A national vocational-training agency buys workshop equipment for its technical colleges by yearly tender. Students need a real six-axis industrial robot arm of the size used for welding and handling, not a desktop trainer. It comes on its own low plinth, which stands on a concrete floor that may be drilled. On open days it carries a sign; in class it carries grippers.

Students make mistakes. Running an axis at full speed into its end stop may spoil only cheap, replaceable parts. College technicians do the repairs with hand tools, and the tender favours parts sold by several suppliers.

The control cabinet is a separate lot. It contains the servo drives and ends in two 40-pole plugs, size 16B. Air arrives by a 6 mm hose. Grippers need three switched functions and three couplings at the tool.

The maker is a machinery firm with its own machining, fabrication, plastics and assembly shops, and suppliers for forging, moulding, casting, gears, rubber, electronics and coatings.

| Need | Target |
|---|---|
| Volume | 600 a year |
| Works cost | at most €9,500 |
| Payload, tool included | 10 kg |
| Reach, first axis to flange | 1,587 mm |
| Tool flange | ISO 9409-1-40-4-M6 |
| Speeds, floor to flange | at least 170, 155, 200, 225, 240, 300 °/s |
| Swing on the floor; wrist bend | at least ±145°; ±100° |
| Repeatability | ±0.1 mm |
| Mass: all; arm alone (college hoist) | at most 400 kg; 180 kg |
| Plinth | within 1,350 × 1,350 mm; deck at most 150 mm high; bears a person (1.5 kN) |
| Before anchoring, at rest, loaded, full reach | twice safe against tipping |
| Supply; air | 220 V, 5,060 W; 6 bar |
| Protection | IP54 |
| Sign | at least 480 × 200 mm; bears a push of 200 N |

**Design reasoning**

## What the reach and the load ask

I number the axes J1 to J6 from the floor. The worst holding case is the arm stretched out level. With 220 mm from J1 to J2, a 600 mm upper arm, a forearm 620 mm long and 165 mm above J3, and 125 mm to the flange, the reach is 220 + 600 + √(620² + 165²) + 125 = 1,586.6 mm.

I estimate the moving masses at 22 kg for the upper arm, 18 for the elbow, 11 for the forearm and 4 for the wrist. About J2, payload and links then ask 134 + 58 + 111 + 113 + 50 ≈ 470 N m. About J3 they ask about 155 N m.

## Where the motors and cables go

**J1.** A motor on the axis is simplest, but it blocks the cables' way, and they would have to wrap round the outside through the whole swing. I stand the motor 94.5 mm off the axis and drive a hollow reducer through a 28 : 98 spur pair. The harness rises through the middle.

**Upper arm.** A yoke needs a second beam and bearing, where the J2 motor's end should stay open for service. A one-sided beam puts its middle 209 mm beside the load. The 43 kg beyond it twist it with 43 × 9.81 × 0.209 = 88 N m, under 1 MPa in a closed section with 9 mm walls. One side is enough.

**Wrist.** Driving J6 from the forearm takes bevel gears and their play. A 0.62 kg motor inside the wrist avoids both, at the price of wires across J5. J4 and J5 have belts: J4's leaves its reducer hollow for cables, and J5's keeps its motor out of the wrist.

## Six drives

Rated torque is the lesser of the reducer's rating and motor torque × ratio × efficiency (0.85 cycloidal, 0.7 strain wave).

| Axis | Motor, total ratio | Asked, N m | Rated, N m | Motor rpm at rated joint speed / top |
|---|---|---|---|---|
| J1 | 1.5 kW, 113.9 | acceleration only | 490 | 3,610 at 190 °/s / 4,000 |
| J2 | 1.5 kW, 121 | 470 | 585 | 3,490 at 173 / 4,000 |
| J3 | 1 kW, 81 | 155 | 218 | 3,010 at 223 / 5,000 |
| J4 | 200 W, 90 | 15 | 39 | 3,810 at 254 / 5,000 |
| J5 | 200 W, 80 | 15 | 34 | 3,600 at 270 / 5,000 |
| J6 | 100 W, 80 | 6 with the sign | 18 | 4,560 at 342 / 5,000 |

A 750 W motor at J3 would give 2.39 × 81 × 0.85 = 165 N m, which leaves almost nothing above the holding torque. J1 peaks at 1,225 N m.

Each link bolts to its reducer and runs on that reducer's main bearing: angular contact pairs at J1 to J3, crossed rollers at J4 to J6. This saves separate joint bearings. Only the J1 wheel and the far cheek of the J5 fork get a 6812 bearing.

The J1 spur pair has 0.12 mm of play at the teeth. At the flange that is 0.12 / 73.5 / 32.54 × 1,587 = 0.08 mm, because the reducer comes after it.

## Stops that students may hit

J1 turns ±165°, which leaves 30° for its stop, too few for thick pads. A 27.9 mm steel pin with a polyurethane sleeve stands in a deep cast socket. At the drive's peak it sees 1,225 / 0.148 = 8.3 kN on a 67 mm lever, or 260 MPa of the 345 at which S355 yields in this size, and stays elastic. A full-speed overrun, estimated at 670 J, bends it. One screw holds it from under the base, and the gear case passes 3 mm above it, so a new pin goes in only with the turret lifted off. J2 and J3 have room for polyurethane pads on cast horns.

## Links, and what 600 a year pays for

A welded steel beam of 110 × 134 × 4 weighs about 15 kg/m against 10 for cast aluminium, and its hubs and cable ways are extra pieces. Twelve castings in metal moulds would load the cost target with tooling at this volume, so they are sand cast.

| Pieces | Material | Process |
|---|---|---|
| Base, shoulder, upper arm, elbow, forearm, wrist housing, gear case, five covers | A356 | sand cast, machined; drafted; base to wrist housing cast round cores |
| Plinth rails, bearers | S235 hollow section | sawn, welded |
| Deck, mounting plate | S235 | laser-cut, welded; mounting plate then faced to 19 mm |
| J4 hub, J6 adapter, wrist cap | 6061-T6 | turned |
| J4 pulley; air block | 6061-T6 | pulley bar, turned; flat bar, drilled |
| Gland plates, valve plate | 6061-T6 | laser-cut, tapped |
| Hatch, connector plate, brackets, J5 motor plate, tool bar | S235 | laser-cut, some bent |
| Sign | 5052-H32 | laser-cut, bent |
| Cable tube, trunnion, tool flange | C45 | turned |
| J1 wheel, pinion | 42CrMo4 at 30 HRC | turned, hobbed; no heat treatment or grinding after |
| Stop pin | S355 | turned |
| Tube liner, J4 sleeve | acetal | turned |
| Gaskets | NBR | die-cut |
| Battery board | FR4 | etched, populated |

The sign's 6 mm stem is 84 mm wide. A 200 N push at mid-sign, 241 mm up, gives 48 N m and 96 MPa. The steel bar behind it sees about 125 MPa at its 50 mm waist, less two screw holes. At the sign's top edge, 357 mm up, the push gives 71 N m and 168 MPa through the foot's screw holes. 5052-H32 may yield at 160, so the sheet must be thicker.

## A plinth that can't tip

The stretched, loaded arm pulls outward with about 690 N m: 470 about J2, 140 for J2's 220 mm offset and about 80 for the shoulder. On its 470 mm mounting plate alone it would fall over. A frame of 1,200 × 1,160 mm holds 332 × 9.81 × 0.58 = 1,890 N m. Two tiers of hollow section, 75 and 50 mm high, carry an 8 mm deck. Two full-height bearers take the mounting plate and four M12 floor anchors. At 10 kN each these hold 4 × 10 × 0.18 × 308 = 2,200 N m by friction against J1's peak of 1,225. An overrun that bends the stop pin asks up to 29 × 148 = 4,300 N m, so the plinth slips until the rods bear in their 13 mm holes. Their shear, and the resin's, is to be worked out before release.

## Cables, hose and bought parts

Two 16B sockets sit on the base. The wires turn in an acetal-lined tube on the J1 axis: 165° over 240 mm is 688°/m, and the screened pairs bear 720. Conduit leads them through the hollow upper arm to the elbow. They then pass the J4 reducer and cross J5 in a 144 mm bow. Two lithium cells behind the connector plate keep the encoders' turn counts. The 6 mm hose ends at three double-solenoid valves on the elbow; a block at the tool carries the couplings. Each coupling has its own bore and its own inlet at the back, because on a shared gallery any one valve would feed all three.

Motors, reducers, belts, small pulleys, bearings, seals, valves, connectors and fasteners are bought to common sizes.

## Building and repairing it

1. Weld, face and paint the plinth; anchor it.
2. Join gear case, J1 reducer, motor and shoulder; screw the base on from below, push in the cable tube and bolt the foot down.
3. Add the J2 drive and upper arm, then the elbow, built on the bench.
4. Add hub, forearm, wrist, J5 and J6 drives, the wrist's harness, and flange.
5. Fit the valves, pull in the other harnesses, grease, close the covers, fit the tool.

The J1 motor leaves through the shoulder's hatch. Both belts are tensioned by slotted motor mounts under screwed covers.

## Check against the brief

| Target | Verdict |
|---|---|
| Volume; cost | Sand castings, bought drives and unground gears serve both; not costed: suppliers' prices must be summed against €9,500 before release |
| Payload | Met for holding torque, with the load's centre at the flange; bearing moments to be tested |
| Reach | Met, 1,587 mm to the nearest millimetre |
| Flange | Met |
| Speeds | The motors turn fast enough for 190, 173, 223, 254, 270, 342 °/s; their torque above rated rpm is to be tested |
| Swing; wrist bend | Met, ±165°; ±115°, of which J5's stops must leave ±100° |
| Repeatability | To be tested |
| Mass | Met, estimated 326 kg; the arm 152 kg, or 158 with valves and tool |
| Plinth | Met: 1,200 × 1,160, deck at 133 mm; a person causes about 45 MPa of S235's 235 |
| Tipping | Met, 1,890 / 690 = 2.7 |
| Supply | Motors total 4.5 kW; draw with losses to be tested |
| Air; IP54 | Three valves and three separate couplings are there; the hose from each valve to its own inlet isn't in the model yet, and its way past J4 to J6 is to be worked out; the rest to be tested |
| Stops | J1 to J3: hand sums only, to be tested; missed at J4 and J5, as J4 to J6 have no mechanical stops and rely on the drives' limits. An overrun can tear the wires across J4, and at J5 it drives the wrist bare into the fork just past ±115°. Both need buffered stops, still to be sized, which cost each axis some of its range |
| Sign | Size met, 534 × 232 mm; push borne at mid-sign, missed at the top edge until the sheet is thicker, and missed at the sign's ends, where 200 N × 0.267 m = 53 N m turns J6 (peak 43). A removable stay from the tool bar to the wrist housing must hold J6 on open days; its size is to be worked out |

Weak spots that remain:

- The arm must be anchored before it runs at rated speed, or a hard stop can tip it. The 16B power socket therefore leaves the works under a padlocked cover, with the key packed beside the anchors, and the installer takes it off only when all four are tight. The arm is drawn anchored, with the cover off.
- A bent J1 pin is cheap, but renewing it takes the hoist and much dismantling. The agency must still be asked whether its technicians can do that.
- The upper conduit bends to about 70 mm where 122 is advised, so it is a wear part. This stays open until its loop is led wider or a conduit made for 70 mm is found.
- The J5 bow reaches 720°/m at ±103°. The last 12° each way overtwist it and shorten its life. J5's range must end at ±103°, or the bow must grow to 115 / 720 = 0.16 m.
- With the sign on, J2, J3, J5 and J6 each clear their full range only with another axis set out of the way. Open days need narrower limits in the drives, not yet set. With the stay on as well, J6 can't turn and J5 loses part of its range.
- Hoses from the valves to the tool are fitted with each gripper.

The model that follows has neither the stops at J4 and J5 nor the sign's stay and thicker sheet yet. All of these hold up its release.

design.py (build123d, millimetres) builds the pieces and their assembly, and ends with product, the parts list, where each made piece names the folder of its shop programs. Its other words: bodies: what moves as one, the first standing still; joins: how the copies of a body hold; joints: a tree, each at 0 in the pose drawn; couples: gears, screws, belts and cables; order: each copy with the way it comes from, and how far; show: about six seconds of the product at work; yearly: how many are made in a year; spec: the ratings, loads, sizes and flows of such a product; drives: what moves each axis; tools: tool points with their payload; harnesses: wires and cables with their ends, holds and runs, cut to length; tolerances: datums, sizes and fits that matter, by piece. Part 1 of 4:

FILE: design.py
"""Six-axis industrial arm, 10 kg and 1587 mm, on a steel plinth, with a valve block and a sign."""

import math
from bisect import bisect
from functools import cache
from itertools import accumulate
from types import SimpleNamespace as Sizes

from build123d import *


# Each link has its own frame: x forward, y to the robot's left, z up when all axes are at zero.

# ---- Axes
J2_X, J2_Z = 220, 520
ARM_LENGTH = 600
J4_Z = 165
J5_X = 620
FLANGE_X = 125
RANGES = {"J1": (-165, 165), "J2": (-95, 70), "J3": (-85, 75), "J4": (-180, 180), "J5": (-115, 115), "J6": (-360, 360)}
POSE = {"J1": 0.5, "J2": 10, "J3": -38, "J4": 0, "J5": -62, "J6": 0}
OVERRUN = 2  # degrees from the end of a range to its buffer

# ---- Shop standards
DRAFT = 1.5
LEAD_IN = 0.5
EDGE_BREAK, PLATE_EDGE = 0.3, 0.5  # chamfers on the castings' milled faces, which only their programs carry, and on the plinth's plates
PITCH = {3: 0.5, 4: 0.7, 5: 0.8, 6: 1, 8: 1.25, 10: 1.5, 12: 1.75, 16: 2}
CLEARANCE = {3: 3.4, 4: 4.5, 5: 5.5, 6: 6.6, 8: 9, 10: 11, 16: 18}
HEAD_D = {3: 5.5, 4: 7, 5: 8.5, 6: 10, 8: 13, 10: 16, 16: 24}
KEY_AF = {3: 2.5, 4: 3, 5: 4, 6: 5, 8: 6, 10: 8, 16: 14}
WASHER = {6: (6.4, 12, 1.6), 10: (10.5, 20, 2), 12: (13, 24, 2.5), 16: (17, 30, 3)}  # ISO 7089
SPIGOT_PLAY, LARGE_SPIGOT_PLAY, KEY_PLAY = 0.03, 0.08, 0.2
DOWEL_ZONE = 0.03
GASKET_T, GASKET_GAP = 1, 0.8
PORT = Sizes(m=10, pitch=1, thread=11, spot=18, sunk=3)  # grease port for DIN 908 M10x1
MARK = Sizes(d=6, out=1.5, length=8)  # a groove on each side of a joint; they line up at zero
BEARING = (60, 78, 10)  # 6812, over the J1 wheel and in the fork
JOURNAL = BEARING[0] + 0.02  # m5, so the bearing has C3 clearance; the outer ring floats in its H7 bore

# ---- Plinth
PLINTH_W, PLINTH_D = 1200, 1160
RAIL_W, RAIL_WALL, RAIL_R = 50, 3, 5
LOWER_RAIL_H, UPPER_RAIL_H, DECK_T = 75, 50, 8
BEARER_X = 218
MOUNT_W, MOUNT_T = 470, 19  # faced from 20 after welding
FRAME_H = LOWER_RAIL_H + UPPER_RAIL_H
# Four bonded floor anchors pass the plate's corners and the bearers. Drawn to 10 kN each, they hold 2200 N m about J1 at a friction of 0.18,
# and J2's 2950 N m of overturning asks under 2 kN of each. Their holes in the plate are tapped for eyebolts
ANCHOR = Sizes(m=12, length=270, depth=110, hole=13, eye_m=16, at=[(x, y) for x in (-BEARER_X, BEARER_X) for y in (-BEARER_X, BEARER_X)])

# ---- Servo motors: z along the shaft from the flange face, sockets toward +x
SERVO_130 = Sizes(frame=130, corner=166, pilot=110, spigot=6, pcd=145, m=8, flange=12, shaft=22, tip=55, key=6, end_m=6,
                  stator=110, brake=40, encoder=35, cap=90, socket=(34, -168), apart=13, plug="Mega-Fit 2x3", ring=116, seal=(28, 40, 7))
SERVO_80 = Sizes(frame=80, corner=104, pilot=70, spigot=3, pcd=90, m=6, flange=8, shaft=19, tip=35, key=6, end_m=5,
                 stator=100, brake=36, encoder=28, cap=62, socket=(20, -151), apart=11, plug="Mega-Fit 2x3", ring=72, seal=(25, 40, 7))
SERVO_60 = Sizes(frame=60, corner=80, pilot=50, spigot=3, pcd=70, m=5, flange=7, shaft=14, tip=30, key=5, end_m=0,
                 stator=55, brake=30, encoder=22, cap=50, socket=(16, -96), apart=9, plug="Micro-Fit 2x3", ring=0, seal=None)
SERVO_40 = Sizes(frame=40, corner=54, pilot=30, spigot=2.5, pcd=46, m=4, flange=5, shaft=8, tip=25, key=3, end_m=3,
                 stator=50, brake=26, encoder=20, cap=37, socket=(20, -63), apart=5, plug="Micro-Fit 2x3", ring=32, seal=(14, 22, 3))
ENCODER_PLUG = "Micro-Fit 2x4"
PLUG_POCKETS = {"Mega-Fit 2x3": (18.8, 13.4, 11), "Micro-Fit 2x3": (10.3, 7.3, 6), "Micro-Fit 2x4": (13.3, 7.3, 6)}

# ---- Reducers: z toward the output from the back of the case flange
UNIT_1 = Sizes(od=222, flange=25, pcd=204, n=8, m=10, body=182, back=22, out_z=45, proud=6, out_d=160, out_pcd=125, out_n=9, out_m=10,
               bore=61, throat=61, pin=(8, 62.5), cord=2.5, face_ring=80, planet=0)
UNIT_2 = Sizes(od=189, flange=25, pcd=174, n=16, m=8, body=160, back=20, out_z=54, proud=6, out_d=140, out_pcd=116, out_n=12, out_m=10,
               bore=25, throat=37, pin=(8, 38), cord=2.5, face_ring=130, planet=36)
UNIT_3 = Sizes(od=133, flange=20, pcd=123, n=16, m=5, body=113, back=16, out_z=46, proud=6, out_d=98, out_pcd=80, out_n=12, out_m=6,
               bore=19, throat=31, pin=(6, 27), cord=2.5, face_ring=90, planet=24)
UNIT_4 = Sizes(od=115, flange=9, pcd=102, n=12, m=4, body=90, back=27.5, out_z=21, proud=4, out_d=76, out_pcd=57, out_n=12, out_m=4,
               bore=36, throat=36, pin=(3, 28.5), cord=1.5, face_ring=0, planet=0)
UNIT_5 = Sizes(od=90, flange=8, pcd=82, n=12, m=3, body=74, back=18, out_z=21, proud=4, out_d=62, out_pcd=46, out_n=8, out_m=4,
               bore=21, throat=21, pin=(4, 23), cord=0, face_ring=0, planet=0)
UNIT_6 = Sizes(od=79, flange=8, pcd=71, n=6, m=4, body=56, back=12, out_z=27, proud=4, out_d=44, out_pcd=36, out_n=8, out_m=3,
               bore=10, throat=41, pin=(3, -18), cord=1.5, face_ring=14, planet=0)
FACE_CORD = 2
# At J2 and J3 the spur planets (planet: their teeth) lie in open pockets of the output face; the screws stand in groups between them
SPUR = Sizes(module=1.25, sun=12, planets=3, pocket=20, screw_step=22)
J1_INPUT = Sizes(d=60, bore=48, end_d=100, end_z=-38, pcd=88, m=5)
J4_INPUT = Sizes(d=35, bore=29, end_d=42, end_z=-33.5, pcd=35.5, m=3)
J5_INPUT = Sizes(d=20, stub=20)
J2_INPUT = Sizes(sleeve=36, neck=24, length=108)
J3_INPUT = Sizes(sleeve=30, neck=18, length=115)
J6_INPUT = Sizes(hub=18, cam=40, length=28.5)

# ---- Base
FOOT_W, FOOT_T, FOOT_R = 420, 30, 35
FOOT_HOLES = [(x, y) for x in (-160, 160) for y in (-175, 175)]
FOOT_SEAT, FOOT_SEAT_D = 18, 32
FOOT_DOWELS, FOOT_DOWEL_D, FOOT_DOWEL_DEPTH, FOOT_SLOT = [(100, 190), (100, -190)], 12, 14, 3
NOTCH_W, NOTCH_H, NOTCH_DEPTH, NOTCH_R = 120, 10, 28, 10
DRUM_D, DRUM_H, DRUM_BORE = 364, 215, 338
DECK_TOP, DECK_UNDER, DECK_PAD_Z, DECK_PAD_D = 106, 88, 83, 226
J1_SEAT_Z = 146
# J1 leaves 30 degrees for its stop, too few for a thick pad, so a sleeved S355 pin stands in a deep cast socket. It stays elastic under the drive's
# peak (260 MPa). An overrun of 670 J bends it 30 degrees at 21 to 29 kN, which puts 100 MPa on the gear case's lug; it is then renewed
J1_STOP = Sizes(radius=148, d=28, play=0.1, foot=60, top=205, socket=(48, 130), socket_w=64, screw_z=50, m=10, sleeve=(34, 25), lug_w=28, lug_z=190)
DRAIN = Sizes(angle=120, z=92, radius=34, gutter=76, gutter_depth=2, d=9, step=60, m=12, pitch=1.5, thread=14)  # J1 grease leaves under the reducer
SOCKET_BOX = Sizes(x=-215, w=230, h=205, wall=14, front=-118, z=118)
SOCKET_WINDOW = (180, 126)
SOCKET_PLATE = Sizes(w=214, h=160, t=4, screws=[(x, y) for x in (-99, 0, 99) for y in (-72, 72)])
SOCKET = Sizes(w=43, h=113, cut=(35, 82), screws=[(x, y) for x in (-16, 16) for y in (-51.5, 51.5)], at=(-64, -10), inside=14)  # heavy-duty 16B
BOARD = Sizes(w=56, h=104, t=1.6, x=54, y=8, stand=10, holes=[(x, y) for x in (-23, 23) for y in (-47, 47)],
              cells=[(-9.2, -6), (9.2, -6)], pegs=[(-6, 2.75), (6, 49.25)])
EARTH_AT, EARTH_WASHER_T, EARTH_LUG_T, AIR_INLET_AT = (30, -54), 0.6, 0.8, (74, -53)
TUBE = Sizes(od=45, bore=40, seat=50, collar=54, collar_t=4, length=155)
LINER = Sizes(bore=35, od=TUBE.bore - 0.4, seat=TUBE.bore + 0.1, barb=TUBE.bore + 0.8, land=12, flange=44, lip=4)
BRACKET = Sizes(t=2.5, w=24, foot=22, tongue=20, notch=8, holes=[(-14, -6), (-14, 6)], aside=40)
BASE_TIE, TURRET_TIE_Z, BUNDLE_R = (-115, 76, 35), 310, 11  # the harness's holds on both sides of J1

# ---- J1 gear case and spur pair
GEAR_MODULE, PINION_TEETH, WHEEL_TEETH, BACKLASH = 1.5, 28, 98, 0.06
J1_MOTOR_X = GEAR_MODULE * (PINION_TEETH + WHEEL_TEETH) / 2
WHEEL = Sizes(width=18, recess=3, bore=50, sunk=6, shoulder=63, seat=26)
PINION = Sizes(start=8, length=48, face=20, hub=35)
CASE = Sizes(top=235, flange_d=330, flange_z=208, screw_z=220, body_d=224, room_d=160, room_z=206, bearing_z=218,
             lobe_d=64, lobe_z=158, well_d=50, well_z=166, pcd=296)
CASE_SCREW_ANGLES, CASE_DOWEL_ANGLE = range(45, 316, 30), 60
CASE_PORTS = [(-22, 58), (-22, -58)]  # grease inlet and vent
TUBE_SEAL = (TUBE.od, 62, 8)

# ---- Shoulder
TABLE_D, TABLE_Z, TABLE_EDGE_Z, TABLE_CROWN_Z = 370, 218, 276, 296
TABLE_SEAL = Sizes(d=350, width=8)  # a V-ring on the drum's rim, its lip on the skirt
# Threads for swivel eyebolts, which lift the turret onto the base
EYE = Sizes(m=12, thread=21, seat=30, corner=6, z=279, at=[(66, -140), (66, 140)])
TABLE_ROOM_D, TABLE_ROOM_Z = 264, 274
BARREL_D, BARREL_END_Y, J2_SEAT_Y = 216, 104, -112
BARREL_ROOM_D, BARREL_MOUTH_D, J2_MOTOR_Y, J2_GREASE_D, J2_GREASE_DEPTH = 194, 178, -50, 124, 46
# height, from x, to x, half width, fullness
NECK = [(262, -152, 172, 146, 2.4), (292, -112, 180, 120, 3), (328, -60, 201, 104, 4), (390, 0, 245, 100, 4.5),
        (455, 68, 286, 97, 4.5), (510, 122, 306, 94, 4.5), (530, 144, 300, 92, 4.5)]
NECK_ROOM = [(200, -95, 167, 88, 5), (275, -92, 168, 89, 5), (325, -44, 188, 90, 4.5), (390, 14, 233, 89, 4.5),
             (455, 83, 274, 86, 4.5), (510, 138, 292, 82, 4.5)]
HATCH = Sizes(x=5, z=409, tilt=45, w=170, h=240, r=40, rim=15, t=3,  # the J1 motor lifts out through it
              screws=[*[(x, y) for x in (-77.5, 77.5) for y in (-75, 0, 75)], *[(x, y) for x in (-35, 35) for y in (-112.5, 112.5)]])
SHOULDER_GLAND = (44, 353)
# J2 and J3 stop on polyurethane pads that lie on both flanks of a cast horn; lugs on the upper arm meet them. At J2, 300 J squeeze a pad 19 mm
# at 45 kN (125 MPa in the horn); at J3, 100 J squeeze it 13 mm at 19 kN. The screw heads lie 27 and 20 mm deep
STOP_PAD = Sizes(high=25, gap=4, plate=3, m=5, well=9, stock=2)
J2_STOP = Sizes(angle=-134, hub=BARREL_D, spread=18, wide=35, thick=35, root=56)
J2_PORT_Y = -78

# ---- Upper arm
ARM_FACE_Y, SEAM = -212, 2
J3_HUB_D, J3_SEAT_Y = 170, -126
LOWER_HUB = Sizes(z=0, d=BARREL_D, seat=J2_SEAT_Y, unit=UNIT_2, cup=194, web=20, recess=148)
UPPER_HUB = Sizes(z=ARM_LENGTH, d=J3_HUB_D, seat=J3_SEAT_Y, unit=UNIT_3, cup=140, web=16, recess=108)
PILOT_DEPTH = 4
ARM_EARTH_Z, LUG_RAMP = 32, 42
# height, from y, to y, half depth, fullness
BEAM = [(22, -206, -152, 96, 5), (58, -219, -153, 84, 5), (90, -243, -154, 76, 4.5), (122, -260, -154, 71, 4), (180, -263, -154, 68, 4),
        (320, -264, -154, 67, 4), (460, -264, -154, 66, 4), (522, -262, -154, 66, 4), (554, -240, -154, 68, 4.5), (582, -216, -154, 70, 5),
        (606, -202, -154, 72, 5)]
BEAM_ROOM = [(104, -238, -164, 60, 4), (135, -251, -164, 60, 4), (180, -254, -164, 59, 4), (320, -255, -163, 58, 4),
             (460, -255, -163, 57, 4), (518, -251, -163, 56, 4)]
MOUTH = Sizes(y=-235, d=40, boss=56, low=120, high=490, length=30)

# ---- Elbow
BOX = Sizes(w=126, h=130, r=14, rear=-120, wall=8)
BOX_NOSE = [(88, BOX.w, BOX.h, BOX.r), (110, 125, 128, 25), (130, 123, 124, 46), (146, 121, 121, 58)]  # x, width, height, corner
COLLAR = Sizes(d=126, start=142, end=160, bore=116)
J4_SEAT_X, J4_WALL_X = 146, 128
CHEEK = Sizes(left=68, right=-58, top=104, front=128, r=14, rim=16)
J3_MOTOR_Y, J3_GREASE_D, J3_GREASE_DEPTH, J3_PORT_Y = -48, 88, 56, -90
J3_STOP = Sizes(angle=180, hub=J3_HUB_D, spread=17, wide=22, thick=28, root=-J3_SEAT_Y)
REAR_MOUTH = (100, 104, 24)
ELBOW_GLAND = (-72, J4_Z)
ELBOW_GLAND_Y = -68
TOP_PAD = Sizes(x=-12, w=96, length=198, z=J4_Z + BOX.h / 2 + 2, screws=[(x, y) for x in (-80, 80) for y in (-35, 35)], hole=(-84, 0), hole_d=20)
ELBOW_BAR_X, BAR_D, FINGER = 0, 12, 12  # cast bar for a cable tie
GLAND = Sizes(w=70, t=6, m=32, pitch=1.5, hole=46, pad=76, screws=[(x, y) for x in (-26, 26) for y in (-26, 26)])
CONDUIT_D, CONDUIT_BORE, FITTING_LENGTH = 34.5, 26, 36

# ---- Belts: round teeth, 3 mm pitch
BELT_PITCH, BELT_W, BELT_BACK, BELT_LAND = 3, 8, 0.8, 0.38
BELT_TOOTH = [(0.35, 1.15), (0.75, 0.75), (1.0, 0)]
SMALL_TEETH, J4_TEETH = 30, 54
J4_BELT_TEETH, J5_BELT_TEETH = 89, 117
PULLEY = Sizes(hub_d=26, hub=7, rim_d=32, rim=1, face=10, groove=1.3)
PULLEY_MID = PULLEY.hub + PULLEY.rim + PULLEY.face / 2
J4_PULLEY = Sizes(width=17, recess=3.5)
J4_BELT_X, J4_MOTOR_X = 105, 81
MOTOR_PLATE_T, SLOT_TRAVEL = 5, 4
J4_BRACKET = Sizes(foot=34, low=20, x=56, screws=(43, 56), guides=(28, 71), guide_d=6)  # two dowels keep it square as it slides
J4_GAUGE_Z = 132  # a plugged hole faces the belt's span, for the tension gauge
J5_BELT_Y = 86
J5_PLATE = Sizes(w=122, h=66, slots=[(x, y) for x in (-47, 47) for y in (-22, 22)], slack=6)  # the belt passes a pulley's rim from 5.1 of slack

# ---- Forearm
HUB = Sizes(d=116, start=161, face=177, spigot=76, spigot_h=4, web=6, recess=66, bore=30, pcd=103)
SLEEVE = Sizes(od=26, bore=22, flange=36, length=82, seat=HUB.bore + 0.1, barb=HUB.bore + 0.8)
FOREARM_FLANGE_T, FOREARM_NECK_D, FOREARM_TUBE_D = 10, 92, 90
FORK = Sizes(start=335, r=55, half=64, gap=43, gap_x=544, boss=38, boss_d=102, wall=12)
FORK_SCREWS = [(-192, 0), (192, 0), *[(x, y) for x in (-60, 70) for y in (-49.5, 49.5)]]
FORK_MID = (FORK.start + J5_X) / 2
J5_SEAT_Y = 54
MOTOR_WINDOW, CABLE_WINDOW = 68, (160, 70)
FOREARM_BAR_X, TIE_MOUNT_X, TIE_MOUNT_TURN = 374, 534, -60

# ---- Wrist
WRIST = Sizes(r=46, half=35, wall=9, d=80, neck=54, nose=60, face=66, bore=58, bore_depth=15, mouth=34, access=7.6)
TRUNNION = Sizes(d=63, pcd=46, seat=11, bore=20, recess=34, floor=9, length=26, spigot=3, groove=(57, 2.15))  # DIN 471 groove
WRIST_BUNDLE_D = 6.5
J6_SEAT_X, J6_MOTOR_X = 87, 63
CAP = Sizes(t=6, nose=63, length=24)
FLANGE_SEAL = (50, 58, 4)
TOOL_FLANGE = Sizes(d=50, t=13, pcd=40, recess=25, recess_h=6, pin=6, pilot=2, sunk=5)  # ISO 9409-1-40-4-M6

# ---- Valve block and tool
VALVE_PLATE = Sizes(w=120, length=206, t=6)
VALVES = Sizes(x=3, length=136, w=76, base=19, stations=(-24, 9, 42), inlet=-51, apart=10, valve=(32, 50, 46), coil=(28, 18, 36),
               screws=[(x, y) for x in (-62, 62) for y in (-31, 31)], valve_screws=[(-9.5, 0), (9.5, 0)], core_z=26, core_m=8, vent_m=5, stub=8)
AIR_ELBOW = Sizes(w=12, y=6, z=14)  # push-in elbow at the inlet
GROMMET = Sizes(d=TOP_PAD.hole_d + 1.6, length=6)
VALVE_SOCKET = Sizes(d=16, bore=12, height=4, depth=9)  # M12, 8 poles
GROMMET_BORES = {"cable": (-4, 4.9), "hose": (4, 6)}  # y and diameter
# The bar reaches no further forward than J6's allowed load inertia lets it
TOOL_BAR = Sizes(w=78, waist=50, t=8, front=200, rear=50, neck=34, tab=84, tab_w=70, tab_holes=[(y, z) for y in (-14, 14) for z in (50, 70)])
BLOCK = Sizes(w=76, d=40, h=93, screws=(-22, 22), ports=(-22, 0, 22), port_z=79)
SIGN = Sizes(w=534, h=232, r=18, stem=84, rise=125, t=6, foot=38)  # stem and bar bear a push of 200 N on the sign


# ==== Features that the pieces share

WAYS = {"+X": (1, 0, 0), "-X": (-1, 0, 0), "+Y": (0, 1, 0), "-Y": (0, -1, 0), "+Z": (0, 0, 1), "-Z": (0, 0, -1)}
FLIP = Rot(180, 0, 0)
STANDING = (Align.CENTER, Align.CENTER, Align.MIN)


def facing(way, x=0, y=0, z=0):
    """A work plane that looks along one of the link's axes."""
    return Plane((x, y, z), x_dir={"+X": (0, 1, 0), "-X": (0, -1, 0)}.get(way, (1, 0, 0)), z_dir=WAYS[way])


def polar(radius, angle):
    return radius * math.cos(math.radians(angle)), radius * math.sin(math.radians(angle))


def bolt_circle(pcd, count):
    """Evenly spaced points that straddle the x axis."""
    return [polar(pcd / 2, (k + 0.5) * 360 / count) for k in range(count)]


def spots(plane, points=((0, 0),)):
    return [plane.location * Pos(x, y) for x, y in points]


def turned(*profile, on=Plane.XY, mode=Mode.ADD):
    """Revolves (diameter, height) pairs about the plane's normal; a third number rounds that corner."""
    with BuildSketch(Plane(on.origin, x_dir=on.x_dir, z_dir=-on.y_dir)) as half:
        Polygon(*[(p[0] / 2, p[1]) for p in profile], align=None)
        for d, z, radius in (p for p in profile if len(p) == 3):
            fillet(half.vertices().sort_by_distance((d / 2, z))[0], radius)
    revolve(half.sketch, Axis(on.origin, on.z_dir), mode=mode)


def disc(d, start, end, on=Plane.XY, mode=Mode.ADD):
    turned((0, start), (d, start), (d, end), (0, end), on=on, mode=mode)


def seat(on, d, depth):
    """A bore with a lead-in, sunk into the face that lies on the plane."""
    turned((0, 0), (d + 2 * LEAD_IN, 0), (d, -LEAD_IN), (d, -depth), (0, -depth), on=on, mode=Mode.SUBTRACT)


def cutter(*profile):
    return Solid.revolve(Face(Wire.make_polygon([(d / 2, 0, z) for d, z in profile])), 360, Axis.Z)


def plain(d, depth):
    return cutter((0, 0), (d, 0), (d, -depth), (0, -depth))


def blind(d, depth):
    return cutter((0, 0), (d, 0), (d, -depth), (0, -depth - 0.3 * d))


def tapped(m, depth):
    """A blind thread at its major diameter, over its tap drill."""
    core, drilled = round(m - PITCH[m], 1), depth + 2 * PITCH[m]
    return cutter((0, 0), (m, 0), (m, -depth), (core, -depth), (core, -drilled), (0, -drilled - 0.3 * core))


def reamed(d, depth):
    """A blind dowel hole, H7, over its drill."""
    return cutter((0, 0), (d, 0), (d, -depth), (d - 0.2, -depth), (d - 0.2, -depth - 1), (0, -depth - 1 - 0.3 * (d - 0.2)))


def counterbored(d, depth, head_d, above):
    """A hole below the head's seat, and room for the head above it."""
    return cutter((0, above), (head_d, above), (head_d, 0), (d, 0), (d, -depth), (0, -depth))


def grease_port(depth):
    core = PORT.m - PORT.pitch
    return cutter((0, 6), (PORT.spot, 6), (PORT.spot, 0), (PORT.m, 0), (PORT.m, -PORT.thread), (core, -PORT.thread), (core, -depth), (0, -depth))


def holes(places, tool):
    with Locations(*places):
        add(tool, mode=Mode.SUBTRACT)


def zero_mark(on, length=MARK.length):
    holes(spots(on.offset(1)), plain(MARK.d, length + 1))


def pad(on, w, h, r, amount, taper=0, mode=Mode.ADD):
    """A rounded rectangle, extruded from the plane."""
    with BuildSketch(on) as outline:
        RectangleRounded(w, h, r)
    extrude(outline.sketch, amount=amount, dir=on.z_dir, taper=taper, mode=mode)


def section(x, y0, y1, half, n):
    """An outline across x: y0 to y1 wide on the parting, half high to each side, with draft. n: 2 an ellipse, 6 nearly square."""
    y, wide, edges = (y0 + y1) / 2, (y1 - y0) / 2, []
    lean = math.tan(math.radians(DRAFT)) * half * 1.4
    turns = [k * math.pi / 400 for k in range(401)]
    rise = [abs(math.sin(t)) ** (2 / n) if 0 < k < 400 else 0 for k, t in enumerate(turns)]
    for high in (half, -half):
        fine = [Vector(x, y + (wide - lean * r) * math.copysign(abs(math.cos(t)) ** (2 / n), math.cos(t)), high * r) for t, r in zip(turns, rise)]
        run = [0, *accumulate((b - a).length for a, b in zip(fine, fine[1:]))]
        marks = [(bisect(run, s := run[-1] * k / 12) - 1, s) for k in range(1, 12)]
        points = [fine[0], *(fine[i] + (fine[i + 1] - fine[i]) * ((s - run[i]) / (run[i + 1] - run[i])) for i, s in marks), fine[-1]]
        ways = [Vector(0, -lean, way * high).normalized() * (run[-1] / 12) for way in (1, -1)]
        edges.append(Edge.make_spline(points, ways, parameters=list(range(13)), scale=False))
    return Wire(edges)


def even(rows, count=20):
    """Rows at even steps, on curves that pass through the given ones and never overshoot them."""
    steps = [math.hypot(b[0] - a[0], max(abs(v - u) for u, v in zip(a[1:4], b[1:4]))) for a, b in zip(rows, rows[1:])]
    rates = [[(v - u) / h for u, v in zip(a, b)] for a, b, h in zip(rows, rows[1:], steps)]
    slopes = [rates[0], *([2 * p * q / (p + q) if p * q > 0 else 0 for p, q in zip(a, b)] for a, b in zip(rates, rates[1:])), rates[-1]]
    for i in range(count):
        s, k = i * sum(steps) / (count - 1), 0
        while k < len(steps) - 1 and s > steps[k]:
            s, k = s - steps[k], k + 1
        t, h = s / steps[k], steps[k]
        yield [(1 + 2 * t) * (1 - t) ** 2 * a + t * (1 - t) ** 2 * h * p + t * t * (3 - 2 * t) * b + t * t * (t - 1) * h * q
               for a, b, p, q in zip(rows[k], rows[k + 1], slopes[k], slopes[k + 1])]


def sculpted(rows, pull):
    """A smooth upright body through its rows, parted square to the pull."""
    at = Plane((0, 0, 0), x_dir=(0, 0, 1), z_dir=WAYS[pull])
    return Solid.make_loft([at * section(*row) for row in even(rows)])


def gear_face(module, teeth):
    """Involute teeth of 20 degrees, one of them on the x axis."""
    pitch, angle = module * teeth / 2, math.radians(20)
    base, tip, root = pitch * math.cos(angle), pitch + module, pitch - 1.25 * module
    thick = module * math.pi / 2 - BACKLASH

    def half_angle(r):
        roll = math.acos(min(base / r, 1))
        return math.degrees(thick / (2 * pitch) + math.tan(angle) - angle - math.tan(roll) + roll)

    radii, edges = (root, (max(root, base) + tip) / 2, tip), []
    for k in range(teeth):
        mid, step = k * 360 / teeth, 360 / teeth
        up, down = ([polar(r, mid + side * half_angle(r)) for r in radii] for side in (-1, 1))
        edges += [Edge.make_three_point_arc(*up), Edge.make_three_point_arc(up[2], polar(tip, mid), down[2]), Edge.make_three_point_arc(*down[::-1]),
                  Edge.make_three_point_arc(down[0], polar(root, mid + step / 2), polar(root, mid + step - half_angle(root)))]
    return Face(Wire(edges))


def pulley_diameter(teeth):
    return teeth * BELT_PITCH / math.pi - 2 * BELT_LAND


def pulley_face(teeth):
    """HTD 3M grooves, one of them on the x axis."""
    with BuildSketch() as face:
        Circle(pulley_diameter(teeth) / 2)
        with PolarLocations(pulley_diameter(teeth) / 2, teeth):
            SlotOverall(2 * PULLEY.groove, 2, mode=Mode.SUBTRACT)
    return face.sketch


def belt_drive(belt_teeth, first, second):
    """Pitch radii, centre distance, slant of the runs, and how each pulley stands when its grooves take the teeth."""
    r1, r2 = (teeth * BELT_PITCH / (2 * math.pi) for teeth in (first, second))
    straight = belt_teeth * BELT_PITCH - math.pi * (r1 + r2)
    centres = (straight + math.sqrt(straight ** 2 - 8 * (r1 - r2) ** 2)) / 4
    slant = math.asin((r1 - r2) / centres)
    run = centres * math.cos(slant)
    turns = [math.degrees(math.pi / 2 - slant - s / r) % (360 / teeth) for s, r, teeth in ((BELT_PITCH / 2, r1, first), (BELT_PITCH / 2 - run, r2, second))]
    return Sizes(teeth=belt_teeth, r1=r1, r2=r2, centres=centres, slant=slant, run=run, turns=turns)


J4_BELT = belt_drive(J4_BELT_TEETH, SMALL_TEETH, J4_TEETH)
J5_BELT = belt_drive(J5_BELT_TEETH, SMALL_TEETH, SMALL_TEETH)
J4_MOTOR_Z = J4_Z - J4_BELT.centres
J5_MOTOR_X = J5_X - J5_BELT.centres


# ==== Machined faces of the links, each in its link's frame

SOCKET_FACE = facing("-X", SOCKET_BOX.x, 0, SOCKET_BOX.z)
BASE_EARTH = facing("-X", SOCKET_BOX.front, -55, (DECK_TOP + DECK_UNDER) / 2)
DECK_PAD = facing("-Z", z=DECK_PAD_Z)
BASE_BRACKET = Plane((BASE_TIE[0] + BRACKET.aside, BASE_TIE[1] - BUNDLE_R - BRACKET.t, DECK_PAD_Z), x_dir=(0, 1, 0), z_dir=(0, 0, -1))
CARRIER_FACE = facing("+Z", z=J1_SEAT_Z - UNIT_1.out_z)
DRAIN_PORT = Plane((*polar(DRUM_D / 2 + 2.5, DRAIN.angle), DRAIN.z), x_dir=(0, 0, 1), z_dir=(*polar(1, DRAIN.angle), 0))
DRAIN_DEPTH = DRUM_D / 2 - DRAIN.radius + 3
STOP_SOCKET, STOP_SCREW_SEAT = facing("+Z", J1_STOP.radius, 0, J1_STOP.socket[1]), facing("-Z", J1_STOP.radius, 0, J1_STOP.screw_z)
SEAL_SEAT = facing("+Z", z=TABLE_Z - TABLE_SEAL.width)
J1_SEAT = facing("-Z", z=J1_SEAT_Z)
CASE_TOP = facing("+Z", z=CASE.top)
CASE_UNDER = facing("-Z", z=CASE.screw_z)
CASE_PILOT_D = CASE.flange_d - 2 * LARGE_SPIGOT_PLAY
CASE_SCREWS = [polar(CASE.pcd / 2, angle) for angle in CASE_SCREW_ANGLES]
CASE_DOWEL = polar(CASE.pcd / 2, CASE_DOWEL_ANGLE)
CASE_BRACKET = Plane((-BRACKET.aside, BUNDLE_R + BRACKET.t, CASE.top), x_dir=(0, -1, 0), z_dir=(0, 0, 1))
J1_MOTOR = facing("-Z", J1_MOTOR_X, 0, CASE.top)

J2_SEAT = facing("-Y", J2_X, J2_SEAT_Y, J2_Z)
J2_MOTOR = facing("-Y", J2_X, J2_MOTOR_Y, J2_Z)
BARREL_END = facing("+Y", J2_X, BARREL_END_Y, J2_Z)
HATCH_WAY = Vector(-math.sin(math.radians(HATCH.tilt)), 0, math.cos(math.radians(HATCH.tilt)))
HATCH_FACE = Plane((HATCH.x, 0, HATCH.z), x_dir=(0, 1, 0), z_dir=HATCH_WAY)
HATCH_OPENING = (HATCH.w - 2 * HATCH.rim, HATCH.h - 2 * HATCH.rim, HATCH.r - HATCH.rim)
SHOULDER_GLAND_FACE = facing("-Y", SHOULDER_GLAND[0], J2_SEAT_Y, SHOULDER_GLAND[1])
EYE_SEAT = facing("+Z", z=EYE.z)
EYE_LEDGES = [facing("+Y" if y > 0 else "-Y", x, y - math.copysign(EYE.seat / 2, y), EYE.z + EYE.seat / 2) for x, y in EYE.at]
J2_PORT = Plane(Vector(J2_X, J2_PORT_Y, J2_Z) + HATCH_WAY * (BARREL_D / 2 - PORT.sunk), x_dir=(0, 1, 0), z_dir=HATCH_WAY)

J3_SEAT = facing("-Y", y=J3_SEAT_Y)
J3_MOTOR = facing("-Y", y=J3_MOTOR_Y)
J3_PORT = facing("-X", PORT.sunk - J3_HUB_D / 2, J3_PORT_Y)
J4_SEAT = facing("+X", J4_SEAT_X, 0, J4_Z)
CHEEK_FACE = facing("+Y", y=CHEEK.left)
REAR_FACE = facing("-X", BOX.rear, 0, J4_Z)
ELBOW_GLAND_FACE = facing("-Y", ELBOW_GLAND[0], ELBOW_GLAND_Y, ELBOW_GLAND[1])
TOP_FACE = facing("+Z", TOP_PAD.x, 0, TOP_PAD.z)
ELBOW_TIE_MOUNT = Plane((-54, J3_MOTOR_Y, 66), x_dir=(0, 0, 1), z_dir=(0, 1, 0))
J4_BRACKET_SCREWS, J4_GUIDES = ([facing("+Y", J4_BRACKET.x, J3_MOTOR_Y, z).location for z in row] for row in (J4_BRACKET.screws, J4_BRACKET.guides))
J4_GAUGE_PORT = facing("+Y", J4_BELT_X, BOX.w / 2 - PORT.sunk, J4_GAUGE_Z)

BELT_FACE = facing("+Y", FORK_MID, FORK.half)
CABLE_FACE = facing("-Y", FORK_MID, -FORK.half)
J5_SEAT = facing("-Y", J5_X, J5_SEAT_Y)
J5_MOTOR = facing("+Y", J5_MOTOR_X, FORK.half)
MOTOR_WINDOW_FACE = facing("+Y", J5_MOTOR_X + J5_PLATE.slack / 2, FORK.half)
TIE_MOUNT, TIE_MOUNT_SCREW = facing("-Y", TIE_MOUNT_X, -FORK.half), [(0, 14)]
CABLE_WINDOW_FACE = facing("-Y", J5_MOTOR_X + (MOTOR_WINDOW - CABLE_WINDOW[0]) / 2, -FORK.half)

J5_OUTPUT_FACE = facing("+Y", y=J5_SEAT_Y - UNIT_5.out_z)
WRIST_INSIDE = facing("-Y", y=WRIST.half - WRIST.wall)
TRUNNION_FACE, TRUNNION_SCREWS = facing("-Y", y=-WRIST.half), bolt_circle(TRUNNION.pcd, 4)
WRIST_FACE = facing("+X", WRIST.face)

BASE_MARK = facing("+Z", 0, DRUM_D / 2 + MARK.out, SEAL_SEAT.origin.Z)
TABLE_MARK = facing("-Z", 0, TABLE_D / 2 + MARK.out, TABLE_Z)
BARREL_MARK = facing("-Y", J2_X, J2_SEAT_Y, J2_Z + BARREL_D / 2 + MARK.out)
J3_MARK = facing("-Y", 0, J3_SEAT_Y, J3_HUB_D / 2 + MARK.out)
COLLAR_MARK = facing("+X", COLLAR.end, 0, J4_Z + COLLAR.d / 2 + MARK.out)
HUB_MARK = facing("+Z", 0, HUB.d / 2 + MARK.out, HUB.face - HUB.start)
FORK_MARK = facing("+Y", J5_X, FORK.half, FORK.r + MARK.out)
WRIST_MARK = facing("+Y", 0, WRIST.half, WRIST.r + MARK.out)
CAP_MARK = facing("-Z", WRIST.d / 2 + MARK.out)  # the flange's pin hole is its mate


def case_screws(unit):
    return bolt_circle(unit.pcd, unit.n)


def output_screws(unit):
    if unit.planet:
        count = unit.out_n // SPUR.planets
        return [polar(unit.out_pcd / 2, 360 * k / SPUR.planets + SPUR.screw_step * (j - (count - 1) / 2)) for k in range(SPUR.planets) for j in range(count)]
    return bolt_circle(unit.out_pcd, unit.out_n)


def output_dowel(unit):
    return [(unit.pin[1], 0)]


def motor_screws(servo):
    return bolt_circle(servo.pcd, 4)


def behind(plane):
    """The same plane, looking the other way."""
    return Plane(plane.origin, x_dir=plane.x_dir, z_dir=-plane.z_dir)


def pad_seats(stop, face):
    """The two flanks of a stop horn, on a reducer's face; each pad's middle plane passes through the axis."""
    planes, radius = [], stop.hub / 2 + STOP_PAD.gap + STOP_PAD.high / 2
    for side in (-1, 1):
        flank = Plane((radius, -side * stop.thick / 2, SEAM + stop.wide / 2), x_dir=(1, 0, 0), z_dir=(0, side, 0))
        planes.append(Plane(face.location * Rot(0, 0, 90 - stop.angle + side * stop.spread) * flank.location))
    return planes


def stop_horn(stop, face):
    """A rib along the barrel that runs on over the upper arm's hub, as cast."""
    inner, tip, slope = stop.hub / 2 + STOP_PAD.gap, SEAM + stop.wide, math.tan(math.radians(DRAFT))
    middle = Plane(face.location * Rot(0, 0, 90 - stop.angle))
    with BuildPart() as horn:
        for z in (-stop.root, tip):
            draft = (tip - z) * slope
            flank = [Vector(r, STOP_PAD.stock + draft - stop.thick / 2).rotate(Axis.Z, stop.spread) for r in (inner - 12, inner + STOP_PAD.high + 1 + 1.5 * draft)]
            with BuildSketch(middle.offset(z)) as outline:
                Polygon(*[(p.X, -p.Y) for p in flank], *[(p.X, p.Y) for p in flank[::-1]], align=None)
                fillet(outline.vertices().group_by(Axis.X)[-1], STOP_PAD.stock + 1)
        loft()
        turned((0, 0), (2 * inner - 2, 0), (2 * inner, tip), (0, tip), on=face, mode=Mode.SUBTRACT)
    return horn.part


def mill_pad_seats(stop, face):
    for flank in pad_seats(stop, face):
        with Locations(flank):
            Box(2 * STOP_PAD.high, stop.wide + SEAM, 10, align=STANDING, mode=Mode.SUBTRACT)
        holes(spots(flank), tapped(STOP_PAD.m, 10))


# ==== Plinth

def rail(length, height, mitred):
    """Hollow section along x; mitred ends are longest on the -y side."""
    with BuildPart() as tube:
        with BuildSketch(Plane.YZ):
            RectangleRounded(RAIL_W, height, RAIL_R)
            RectangleRounded(RAIL_W - 2 * RAIL_WALL, height - 2 * RAIL_WALL, RAIL_R - RAIL_WALL, mode=Mode.SUBTRACT)
        extrude(amount=length / 2, both=True)
        if mitred:
            for end in (-1, 1):
                split(bisect_by=Plane((end * (length - RAIL_W) / 2, 0, 0), z_dir=(-end, -1, 0)))
    return tube.part


def make_lower_front_rail():
    return rail(PLINTH_W, LOWER_RAIL_H, True)


def make_lower_side_rail():
    return rail(PLINTH_D, LOWER_RAIL_H, True)


def make_upper_front_rail():
    return rail(PLINTH_W, UPPER_RAIL_H, True)


def make_upper_side_rail():
    return rail(PLINTH_D, UPPER_RAIL_H, True)


def make_bearer():
    with BuildPart() as bearer:
        add(rail(PLINTH_D - 2 * RAIL_W, FRAME_H, False))
        holes(spots(facing("+Z", z=FRAME_H / 2), [(-BEARER_X, 0), (BEARER_X, 0)]), plain(ANCHOR.hole, FRAME_H))
    return bearer.part


def deck_blank():
    with BuildPart() as blank:
        with BuildSketch():
            RectangleRounded(PLINTH_W - 2, PLINTH_D - 2, 4)
            RectangleRounded(MOUNT_W + 0.4, MOUNT_W + 0.4, 5, mode=Mode.SUBTRACT)
        extrude(amount=DECK_T)
    return blank.part


def make_deck():
    with BuildPart() as deck:
        add(deck_blank())
        chamfer([edge for face in deck.faces().filter_by(Plane.XY) for edge in face.outer_wire().edges()], PLATE_EDGE)
    return deck.part


def make_mounting_plate():
    top = Plane.XY.offset(MOUNT_T)
    with BuildPart() as plate:
        pad(Plane.XY, MOUNT_W, MOUNT_W, 5, MOUNT_T)
        chamfer(plate.edges().group_by(Axis.Z)[-1], PLATE_EDGE)
        holes(spots(top, FOOT_HOLES), plain(16, MOUNT_T))
        holes(spots(top, FOOT_DOWELS), plain(FOOT_DOWEL_D, MOUNT_T))
        holes(spots(top, ANCHOR.at), plain(ANCHOR.eye_m, MOUNT_T))
    return plate.part


# ==== Base

@cache
def base_skin(stock=0):
    """Foot, drum, deck and socket box, with stock on the underside, the rim and the socket face."""
    box = SOCKET_BOX
    with BuildPart() as base:
        pad(Plane.XY.offset(-4), FOOT_W, FOOT_W, FOOT_R, FOOT_T + 4, taper=2)
        fillet(base.edges().group_by(Axis.Z)[-1], 5)
        turned((0, FOOT_T), (DRUM_D + 7, FOOT_T), (DRUM_D, DRUM_H + 4), (0, DRUM_H + 4))
        fillet([e for e in base.edges().filter_by(GeomType.CIRCLE) if abs(2 * e.radius - DRUM_D - 7) < 0.01], 10)
        pad(facing("+Z", box.x + 41, 0, -4), 100, box.w, 8, box.h + 4, taper=1.2)
        turned((0, DECK_TOP), (DRUM_BORE - 6, DECK_TOP, 8), (DRUM_BORE, DRUM_H + 4), (0, DRUM_H + 4), mode=Mode.SUBTRACT)
        turned((0, -4), (DRUM_BORE + 2, -4), (DRUM_BORE - 4, DECK_UNDER, 8), (DECK_PAD_D + 6, DECK_UNDER), (DECK_PAD_D, DECK_PAD_Z),
               (DECK_PAD_D - 1, DECK_PAD_Z - stock), (0, DECK_PAD_Z - stock), mode=Mode.SUBTRACT)
        for angle in (-120, -60, 60, 120):  # ribs under the deck
            pad(Plane((*polar(148, angle), DECK_UNDER + 2), x_dir=(*polar(1, angle), 0), z_dir=(0, 0, -1)), 56, 14, 5, 44, taper=2)
        pad(Plane((*polar(140, DRAIN.angle), DECK_UNDER + 2), x_dir=DRAIN_PORT.z_dir, z_dir=(0, 0, -1)), 70, 22, 5, 6.8, taper=2)  # round the drain
        middle = facing("+Z", J1_STOP.radius + 1, 0, (DECK_TOP + DECK_UNDER) / 2)
        for way, end in zip((behind(middle), middle), J1_STOP.socket):
            pad(way, 52, J1_STOP.socket_w, 12, abs(end - middle.origin.Z), taper=DRAFT)
        for face in (facing("-Z"), facing("+Z", z=DRUM_H), SOCKET_FACE):
            split(bisect_by=behind(face.offset(stock)))
    return base.part


@cache
def base_room():
    box = SOCKET_BOX
    with BuildPart() as room:
        pad(facing("+X", box.x + box.wall, 0, box.h / 2 + 2), box.w - 2 * box.wall - 6, box.h - 2 * box.wall - 4, 10, box.front - box.x - box.wall)
        pad(SOCKET_FACE.offset(12), *SOCKET_WINDOW, 8, -12 - box.wall)
    return room.part


def make_base():
    carrier_z = J1_SEAT_Z - UNIT_1.out_z
    with BuildPart() as base:
        add(base_skin())
        add(base_room(), mode=Mode.SUBTRACT)
        seat(facing("+Z", z=DECK_TOP), UNIT_1.out_d, DECK_TOP - carrier_z)
        seat(DECK_PAD, TUBE.seat, carrier_z - DECK_PAD_Z)
        turned((TABLE_SEAL.d, 0), (DRUM_D + 4, 0), (DRUM_D + 4, TABLE_SEAL.width), (TABLE_SEAL.d, TABLE_SEAL.width), on=SEAL_SEAT, mode=Mode.SUBTRACT)
        holes(spots(CARRIER_FACE), plain(DRAIN.gutter, DRAIN.gutter_depth))
        holes(spots(CARRIER_FACE, [polar(DRAIN.radius, DRAIN.angle)]), blind(7.8, carrier_z - DRAIN.z))
        for bore in (plain(DRAIN.m, DRAIN.thread), blind(DRAIN.m - DRAIN.pitch, DRAIN.step), blind(DRAIN.d, DRAIN_DEPTH)):
            holes(spots(DRAIN_PORT), bore)
        holes(spots(STOP_SOCKET), plain(J1_STOP.d, J1_STOP.socket[1] - J1_STOP.foot))
        holes(spots(STOP_SCREW_SEAT), counterbored(CLEARANCE[J1_STOP.m], J1_STOP.foot - J1_STOP.screw_z, 20, 3))
        holes(spots(DECK_PAD, output_screws(UNIT_1)), plain(CLEARANCE[10], carrier_z - DECK_PAD_Z))
        holes(spots(CARRIER_FACE, output_dowel(UNIT_1)), reamed(UNIT_1.pin[0], 10))
        holes(spots(BASE_BRACKET, BRACKET.holes), tapped(4, 9))
        holes(spots(facing("+Z", z=FOOT_SEAT), FOOT_HOLES), counterbored(CLEARANCE[16], FOOT_SEAT, FOOT_SEAT_D, FOOT_T))
        holes([Pos(*FOOT_DOWELS[0]) * FLIP], reamed(FOOT_DOWEL_D, FOOT_DOWEL_DEPTH))
        with BuildSketch():
            with Locations(FOOT_DOWELS[1]):
                SlotCenterToCenter(FOOT_SLOT, FOOT_DOWEL_D, rotation=90)
        extrude(amount=FOOT_DOWEL_DEPTH, mode=Mode.SUBTRACT)
        pad(facing("+Z", FOOT_W / 2), 2 * NOTCH_DEPTH, NOTCH_W, NOTCH_R, NOTCH_H, mode=Mode.SUBTRACT)
        holes(spots(BASE_EARTH), tapped(5, 10))
        zero_mark(BASE_MARK)
        holes(spots(SOCKET_FACE, SOCKET_PLATE.screws), tapped(5, 9.5))
    return base.part


BOARD_POSTS = [(BOARD.x + x, BOARD.y + y) for x, y in BOARD.holes]
SOCKET_SCREWS = [(at + x, y) for at in SOCKET.at for x, y in SOCKET.screws]


def make_connector_plate():
    top = Plane.XY.offset(SOCKET_PLATE.t)
    with BuildPart() as plate:
        with BuildSketch():
            RectangleRounded(SOCKET_PLATE.w, SOCKET_PLATE.h, 6)
            with Locations(*[(at, 0) for at in SOCKET.at]):
                RectangleRounded(*SOCKET.cut, 2, mode=Mode.SUBTRACT)
        extrude(amount=SOCKET_PLATE.t)
        for points, d in ((SOCKET_PLATE.screws, CLEARANCE[5]), (SOCKET_SCREWS, 4), (BOARD_POSTS, 3), ([EARTH_AT], 5), ([AIR_INLET_AT], 12.5)):
            holes(spots(top, points), plain(d, SOCKET_PLATE.t))
    return plate.part


def make_connector_gasket():
    with BuildPart() as sheet:
        with BuildSketch():
            RectangleRounded(SOCKET_PLATE.w, SOCKET_PLATE.h, 6)
            RectangleRounded(*SOCKET_WINDOW, 8, mode=Mode.SUBTRACT)
            with Locations(*SOCKET_PLATE.screws):
                Circle(CLEARANCE[5] / 2, mode=Mode.SUBTRACT)
        extrude(amount=GASKET_T)
    return sheet.part


def make_battery_board():
    with BuildPart() as board:
        with BuildSketch():
            Rectangle(BOARD.w, BOARD.h)
            with Locations(*BOARD.holes):
                Circle(1.6, mode=Mode.SUBTRACT)
            with Locations(*BOARD.cells), Locations(*BOARD.pegs):  # AA holders
                Circle(1.3, mode=Mode.SUBTRACT)
        extrude(amount=BOARD.t)
    return board.part


TUBE_PRESS = 0.08
TUBE_OUTSIDE = [(TUBE.collar, -TUBE.collar_t), (TUBE.collar, 0), (TUBE.seat + TUBE_PRESS, 0), (TUBE.seat + TUBE_PRESS, 15), (TUBE.seat - 1, 17),
                (TUBE.od, 17), (TUBE.od, TUBE.length - 3), (TUBE.od - 2, TUBE.length)]
TUBE_INSIDE = [(TUBE.bore + 1, TUBE.length), (TUBE.bore, TUBE.length - 2), (TUBE.bore, -TUBE.collar_t)]


def make_cable_tube():
    with BuildPart() as tube:
        turned(*TUBE_OUTSIDE, *TUBE_INSIDE)
    return tube.part


LINER_BARB_Z = -TUBE.length - TUBE.collar_t - 0.6
LINER_END_Z = LINER_BARB_Z - LINER.lip
LINER_OUTSIDE = [(LINER.od, LINER_END_Z), (LINER.barb, LINER_BARB_Z - 1), (LINER.barb, LINER_BARB_Z), (LINER.od, LINER_BARB_Z), (LINER.od, -LINER.land),
                 (LINER.seat, -LINER.land), (LINER.seat, 0), (LINER.flange, 0), (LINER.flange, LINER.lip)]
LINER_INSIDE = [(LINER.bore, LINER.lip, 3.5), (LINER.bore, LINER_END_Z, 2)]


def make_tube_liner():
    """It snaps through the cable tube, so that the harness turns on rounded acetal."""
    with BuildPart() as liner:
        turned(*LINER_OUTSIDE, *LINER_INSIDE)
    return liner.part


STOP_PIN_D, STOP_PIN_LENGTH = J1_STOP.d - J1_STOP.play, J1_STOP.top - J1_STOP.foot


def make_stop_pin():
    with BuildPart() as pin:
        Cylinder(STOP_PIN_D / 2, STOP_PIN_LENGTH, align=STANDING)
        chamfer(pin.edges().filter_by(GeomType.CIRCLE), 1)
        holes([FLIP], tapped(J1_STOP.m, 17))
    return pin.part


def bend_radius(t):
    return t if t <= 5 else 1.5 * t


def angle_section(foot, leg, t, width):
    """A bent strip: its foot lies on z = 0 toward -x, its leg stands from x = 0 to t."""
    with BuildSketch(Plane.XZ) as side:
        Polygon((-foot, 0), (t, 0), (t, leg), (0, leg), (0, t), (-foot, t), align=None)
        fillet(side.vertices().sort_by_distance((t, 0))[0], bend_radius(t) + t)
        fillet(side.vertices().sort_by_distance((0, t))[0], bend_radius(t))
    extrude(side.sketch, amount=width / 2, both=True)


def make_cable_bracket():
    """It leans over the cable tube, and its tongue holds the bundle on the J1 axis."""
    tie, half = TURRET_TIE_Z - CASE.top, BRACKET.w / 2
    near, far = (BRACKET.aside + side * BRACKET.tongue / 2 for side in (-1, 1))
    with BuildPart() as bracket:
        angle_section(BRACKET.foot, 12, BRACKET.t, BRACKET.w)
        with BuildSketch(Plane.YZ) as leg:
            Polygon((-half, 12), (half, 12), (far, 36), (far, tie + 10), (near, tie + 10), (near, 52), (-half, 26), align=None)
            fillet(leg.vertices().filter_by_position(Axis.Y, 20, tie + 11), 3)
            with Locations((near, tie), (far, tie)):
                Circle(BRACKET.notch / 2, mode=Mode.SUBTRACT)
        extrude(amount=BRACKET.t)
        holes(spots(Plane.XY.offset(BRACKET.t), BRACKET.holes), plain(CLEARANCE[4], BRACKET.t))
    return bracket.part


def make_base_bracket():
    """Its tongue runs along the bundle, toward -y."""
    tie, half = DECK_PAD_Z - BASE_TIE[2], BRACKET.tongue / 2
    with BuildPart() as bracket:
        angle_section(BRACKET.foot, tie + half, BRACKET.t, BRACKET.w)
        pad(facing("+X", 0, -BRACKET.aside / 2 - 8, tie), BRACKET.aside + 12, BRACKET.tongue, 2, BRACKET.t)
        holes(spots(Plane.XY.offset(BRACKET.t), BRACKET.holes), plain(CLEARANCE[4], BRACKET.t))
        holes(spots(facing("+X", BRACKET.t, -BRACKET.aside, tie), [(0, -half), (0, half)]), plain(BRACKET.notch, BRACKET.t))
    return bracket.part


# ==== J1 gearing

@cache
def gear_case_casting(stock=0):
    with BuildPart() as case:
        turned((0, J1_SEAT_Z - 4), (CASE.body_d, J1_SEAT_Z - 4), (CASE.body_d + 4, CASE.flange_z, 6), (CASE_PILOT_D + 1.5 * stock, CASE.flange_z),
               (CASE_PILOT_D + 2 * stock, CASE.top + stock), (0, CASE.top + stock))
        turned((0, CASE.lobe_z), (CASE.lobe_d, CASE.lobe_z, 6), (CASE.lobe_d + 3, CASE.flange_z + 2), (0, CASE.flange_z + 2), on=facing("+Z", J1_MOTOR_X))
        pad(facing("-Z", 14 - J1_STOP.radius, 0, CASE.flange_z + 2), 56, J1_STOP.lug_w, 4, CASE.flange_z + 2 - J1_STOP.lug_z, taper=2)  # J1 stop lug
        split(bisect_by=behind(J1_SEAT.offset(stock)))
    return case.part

def make_gear_case():
    flange = CASE.top - CASE.screw_z
    with BuildPart() as case:
        add(gear_case_casting())
        chamfer(case.edges().group_by(Axis.Z)[-1], LEAD_IN)
        seat(J1_SEAT, UNIT_1.body, UNIT_1.back + 1)
        disc(CASE.room_d, J1_SEAT_Z, CASE.room_z, mode=Mode.SUBTRACT)
        seat(facing("-Z", z=CASE.room_z), BEARING[1], CASE.bearing_z - CASE.room_z)
        seat(CASE_TOP, TUBE_SEAL[1], TUBE_SEAL[2] + 0.5)
        disc(TUBE.od + 7, CASE.room_z, CASE.top, mode=Mode.SUBTRACT)
        seat(behind(J1_MOTOR), SERVO_130.pilot, SERVO_130.spigot + 1)
        holes(spots(behind(J1_MOTOR)), plain(CASE.well_d, CASE.top - CASE.well_z))
        holes(spots(behind(J1_MOTOR), motor_screws(SERVO_130)), tapped(8, 15))
        holes(spots(J1_SEAT, case_screws(UNIT_1)), tapped(10, 23))
        holes(spots(CASE_UNDER, CASE_SCREWS), counterbored(CLEARANCE[10], flange, WASHER[10][1] + 2, CASE.screw_z - CASE.flange_z))
        holes(spots(CASE_TOP, [CASE_DOWEL]), reamed(8, 10))
        holes(spots(CASE_BRACKET, BRACKET.holes), tapped(4, 9))
        holes(spots(CASE_TOP.offset(-PORT.sunk), CASE_PORTS), grease_port(CASE.top - CASE.room_z))
    return case.part


WHEEL_H = WHEEL.seat + BEARING[2]
WHEEL_HUB = [(BEARING[0] - 1, WHEEL_H), (JOURNAL, WHEEL_H - 0.5), (JOURNAL, WHEEL.seat), (WHEEL.shoulder, WHEEL.seat), (WHEEL.shoulder, WHEEL.width)]


def make_j1_wheel():
    """Its hub runs in a bearing in the gear case, so that the mesh lies between two bearings."""
    with BuildPart() as wheel:
        extrude(gear_face(GEAR_MODULE, WHEEL_TEETH), amount=WHEEL.width, dir=(0, 0, 1))
        seat(facing("-Z"), J1_INPUT.end_d, WHEEL.recess)
        turned(*WHEEL_HUB, (0, WHEEL.width), (0, WHEEL_H))
        disc(WHEEL.bore, 0, WHEEL_H, mode=Mode.SUBTRACT)
        holes(spots(Plane.XY.offset(WHEEL.width - WHEEL.sunk), bolt_circle(J1_INPUT.pcd, 6)), counterbored(CLEARANCE[5], WHEEL.width, 10, WHEEL.sunk))
    return wheel.part


def keyed_bore(servo, start, end):
    """Bore H7 and keyway DIN 6885 for a motor shaft, the keyway toward +x."""
    disc(servo.shaft, start, end, mode=Mode.SUBTRACT)
    with Locations((0, 0, start)):
        Box(key_top(servo) + KEY_PLAY, servo.key, end - start, align=(Align.MIN, Align.CENTER, Align.MIN), mode=Mode.SUBTRACT)


def key_top(servo):
    return servo.shaft / 2 + 0.4 * servo.key


def make_j1_pinion():
    with BuildPart() as pinion:
        disc(PINION.hub, 0, PINION.length - PINION.face)
        extrude(Pos(0, 0, PINION.length - PINION.face) * gear_face(GEAR_MODULE, PINION_TEETH), amount=PINION.face, dir=(0, 0, 1))
        seat(facing("-Z"), SERVO_130.shaft, PINION.length)
        keyed_bore(SERVO_130, 0, PINION.length)
    return pinion.part


# ==== Shoulder

J2_AXIS = facing("+Y", J2_X, 0, J2_Z)


@cache
def shoulder_skin():
    with BuildPart() as skin:
        turned((0, TABLE_Z), (TABLE_D, TABLE_Z), (TABLE_D, TABLE_EDGE_Z, 14), (220, TABLE_CROWN_Z), (0, TABLE_CROWN_Z + 6))
        add(sculpted(NECK, "+Y"))
        fillet(skin.edges(Select.NEW), 12)
        turned((0, J2_SEAT_Y), (BARREL_D - 1, J2_SEAT_Y), (BARREL_D + 3.5, 0), (BARREL_D - 1, BARREL_END_Y), (0, BARREL_END_Y), on=J2_AXIS)
        fillet(skin.edges(Select.NEW), 12)
        pad(HATCH_FACE, HATCH.w, HATCH.h, HATCH.r, -30)
        pad(SHOULDER_GLAND_FACE.offset(-34), GLAND.pad + 2, GLAND.pad + 2, 12, 34, taper=2)
        add(stop_horn(J2_STOP, J2_SEAT))
    return skin.part


@cache
def shoulder_room():
    with BuildPart() as room:
        add(sculpted(NECK_ROOM, "+Y"))
        turned((0, TABLE_Z - 20), (TABLE_ROOM_D, TABLE_Z - 20), (TABLE_ROOM_D, TABLE_ROOM_Z, 12), (0, TABLE_ROOM_Z + 20))
        turned((0, J2_SEAT_Y), (BARREL_D - 8, J2_SEAT_Y), (BARREL_D - 8, J2_MOTOR_Y), (0, J2_MOTOR_Y), on=J2_AXIS, mode=Mode.SUBTRACT)  # bulkhead
        turned((0, J2_MOTOR_Y), (BARREL_ROOM_D, J2_MOTOR_Y), (BARREL_ROOM_D, BARREL_END_Y - 26), (BARREL_MOUTH_D, BARREL_END_Y - 12),
               (BARREL_MOUTH_D, BARREL_END_Y + 10), (0, BARREL_END_Y + 10), on=J2_AXIS)
        pad(HATCH_FACE.offset(10), *HATCH_OPENING, -46)
    return room.part


def gland_opening(face, wall):
    holes(spots(face), plain(GLAND.hole, wall))
    holes(spots(face, GLAND.screws), tapped(5, 8.5))


def make_shoulder():
    under = facing("-Z", z=CASE.top)
    with BuildPart() as shoulder:
        add(shoulder_skin())
        add(shoulder_room(), mode=Mode.SUBTRACT)
        seat(facing("-Z", z=TABLE_Z), CASE.flange_d, CASE.top - TABLE_Z)
        holes(spots(under, CASE_SCREWS), tapped(10, 20))
        holes([place * FLIP for place in spots(CASE_TOP, [CASE_DOWEL])], reamed(8, 11))
        seat(J2_SEAT, UNIT_2.body, UNIT_2.back + 2)
        holes(spots(J2_SEAT), plain(J2_GREASE_D, J2_GREASE_DEPTH))
        seat(behind(J2_MOTOR), SERVO_130.pilot, 20)
        holes(spots(J2_SEAT, case_screws(UNIT_2)), tapped(8, 22))
        mill_pad_seats(J2_STOP, J2_SEAT)
        for ledge in EYE_LEDGES:  # the eyebolts' seats are open to the side, as the piece is too tall for the mill
            pad(ledge, EYE.seat + 2 * EYE.corner, EYE.seat, EYE.corner, 60, mode=Mode.SUBTRACT)
        holes(spots(EYE_SEAT, EYE.at), tapped(EYE.m, EYE.thread))
        holes(spots(behind(J2_MOTOR), motor_screws(SERVO_130)), tapped(8, 15))
        holes(spots(BARREL_END, SHOULDER_COVER.screws), tapped(5, 11))
        holes(spots(HATCH_FACE, HATCH.screws), tapped(5, 10))
        holes(spots(J2_PORT), grease_port(50))
        gland_opening(SHOULDER_GLAND_FACE, 30)
        zero_mark(TABLE_MARK)
        zero_mark(BARREL_MARK)
    return shoulder.part


def make_hatch():
    with BuildPart() as hatch:
        pad(Plane.XY, HATCH.w, HATCH.h, HATCH.r, HATCH.t)
        holes(spots(Plane.XY.offset(HATCH.t), HATCH.screws), plain(CLEARANCE[5], HATCH.t))
    return hatch.part


def make_hatch_gasket():
    with BuildPart() as sheet:
        pad(Plane.XY, HATCH.w, HATCH.h, HATCH.r, GASKET_T)
        pad(Plane.XY, *HATCH_OPENING, GASKET_T, mode=Mode.SUBTRACT)
        holes(spots(Plane.XY.offset(GASKET_T), HATCH.screws), plain(CLEARANCE[5], GASKET_T))
    return sheet.part


def make_gland_gasket():
    top = Plane.XY.offset(GASKET_T)
    with BuildPart() as sheet:
        pad(Plane.XY, GLAND.w, GLAND.w, 8, GASKET_T)
        holes(spots(top), plain(GLAND.hole, GASKET_T))
        holes(spots(top, GLAND.screws), plain(CLEARANCE[5], GASKET_T))
    return sheet.part


def make_gland_plate():
    top = Plane.XY.offset(GLAND.t)
    with BuildPart() as plate:
        pad(Plane.XY, GLAND.w, GLAND.w, 8, GLAND.t)
        holes(spots(top), plain(GLAND.m, GLAND.t))
        holes(spots(top, GLAND.screws), plain(CLEARANCE[5], GLAND.t))
    return plate.part
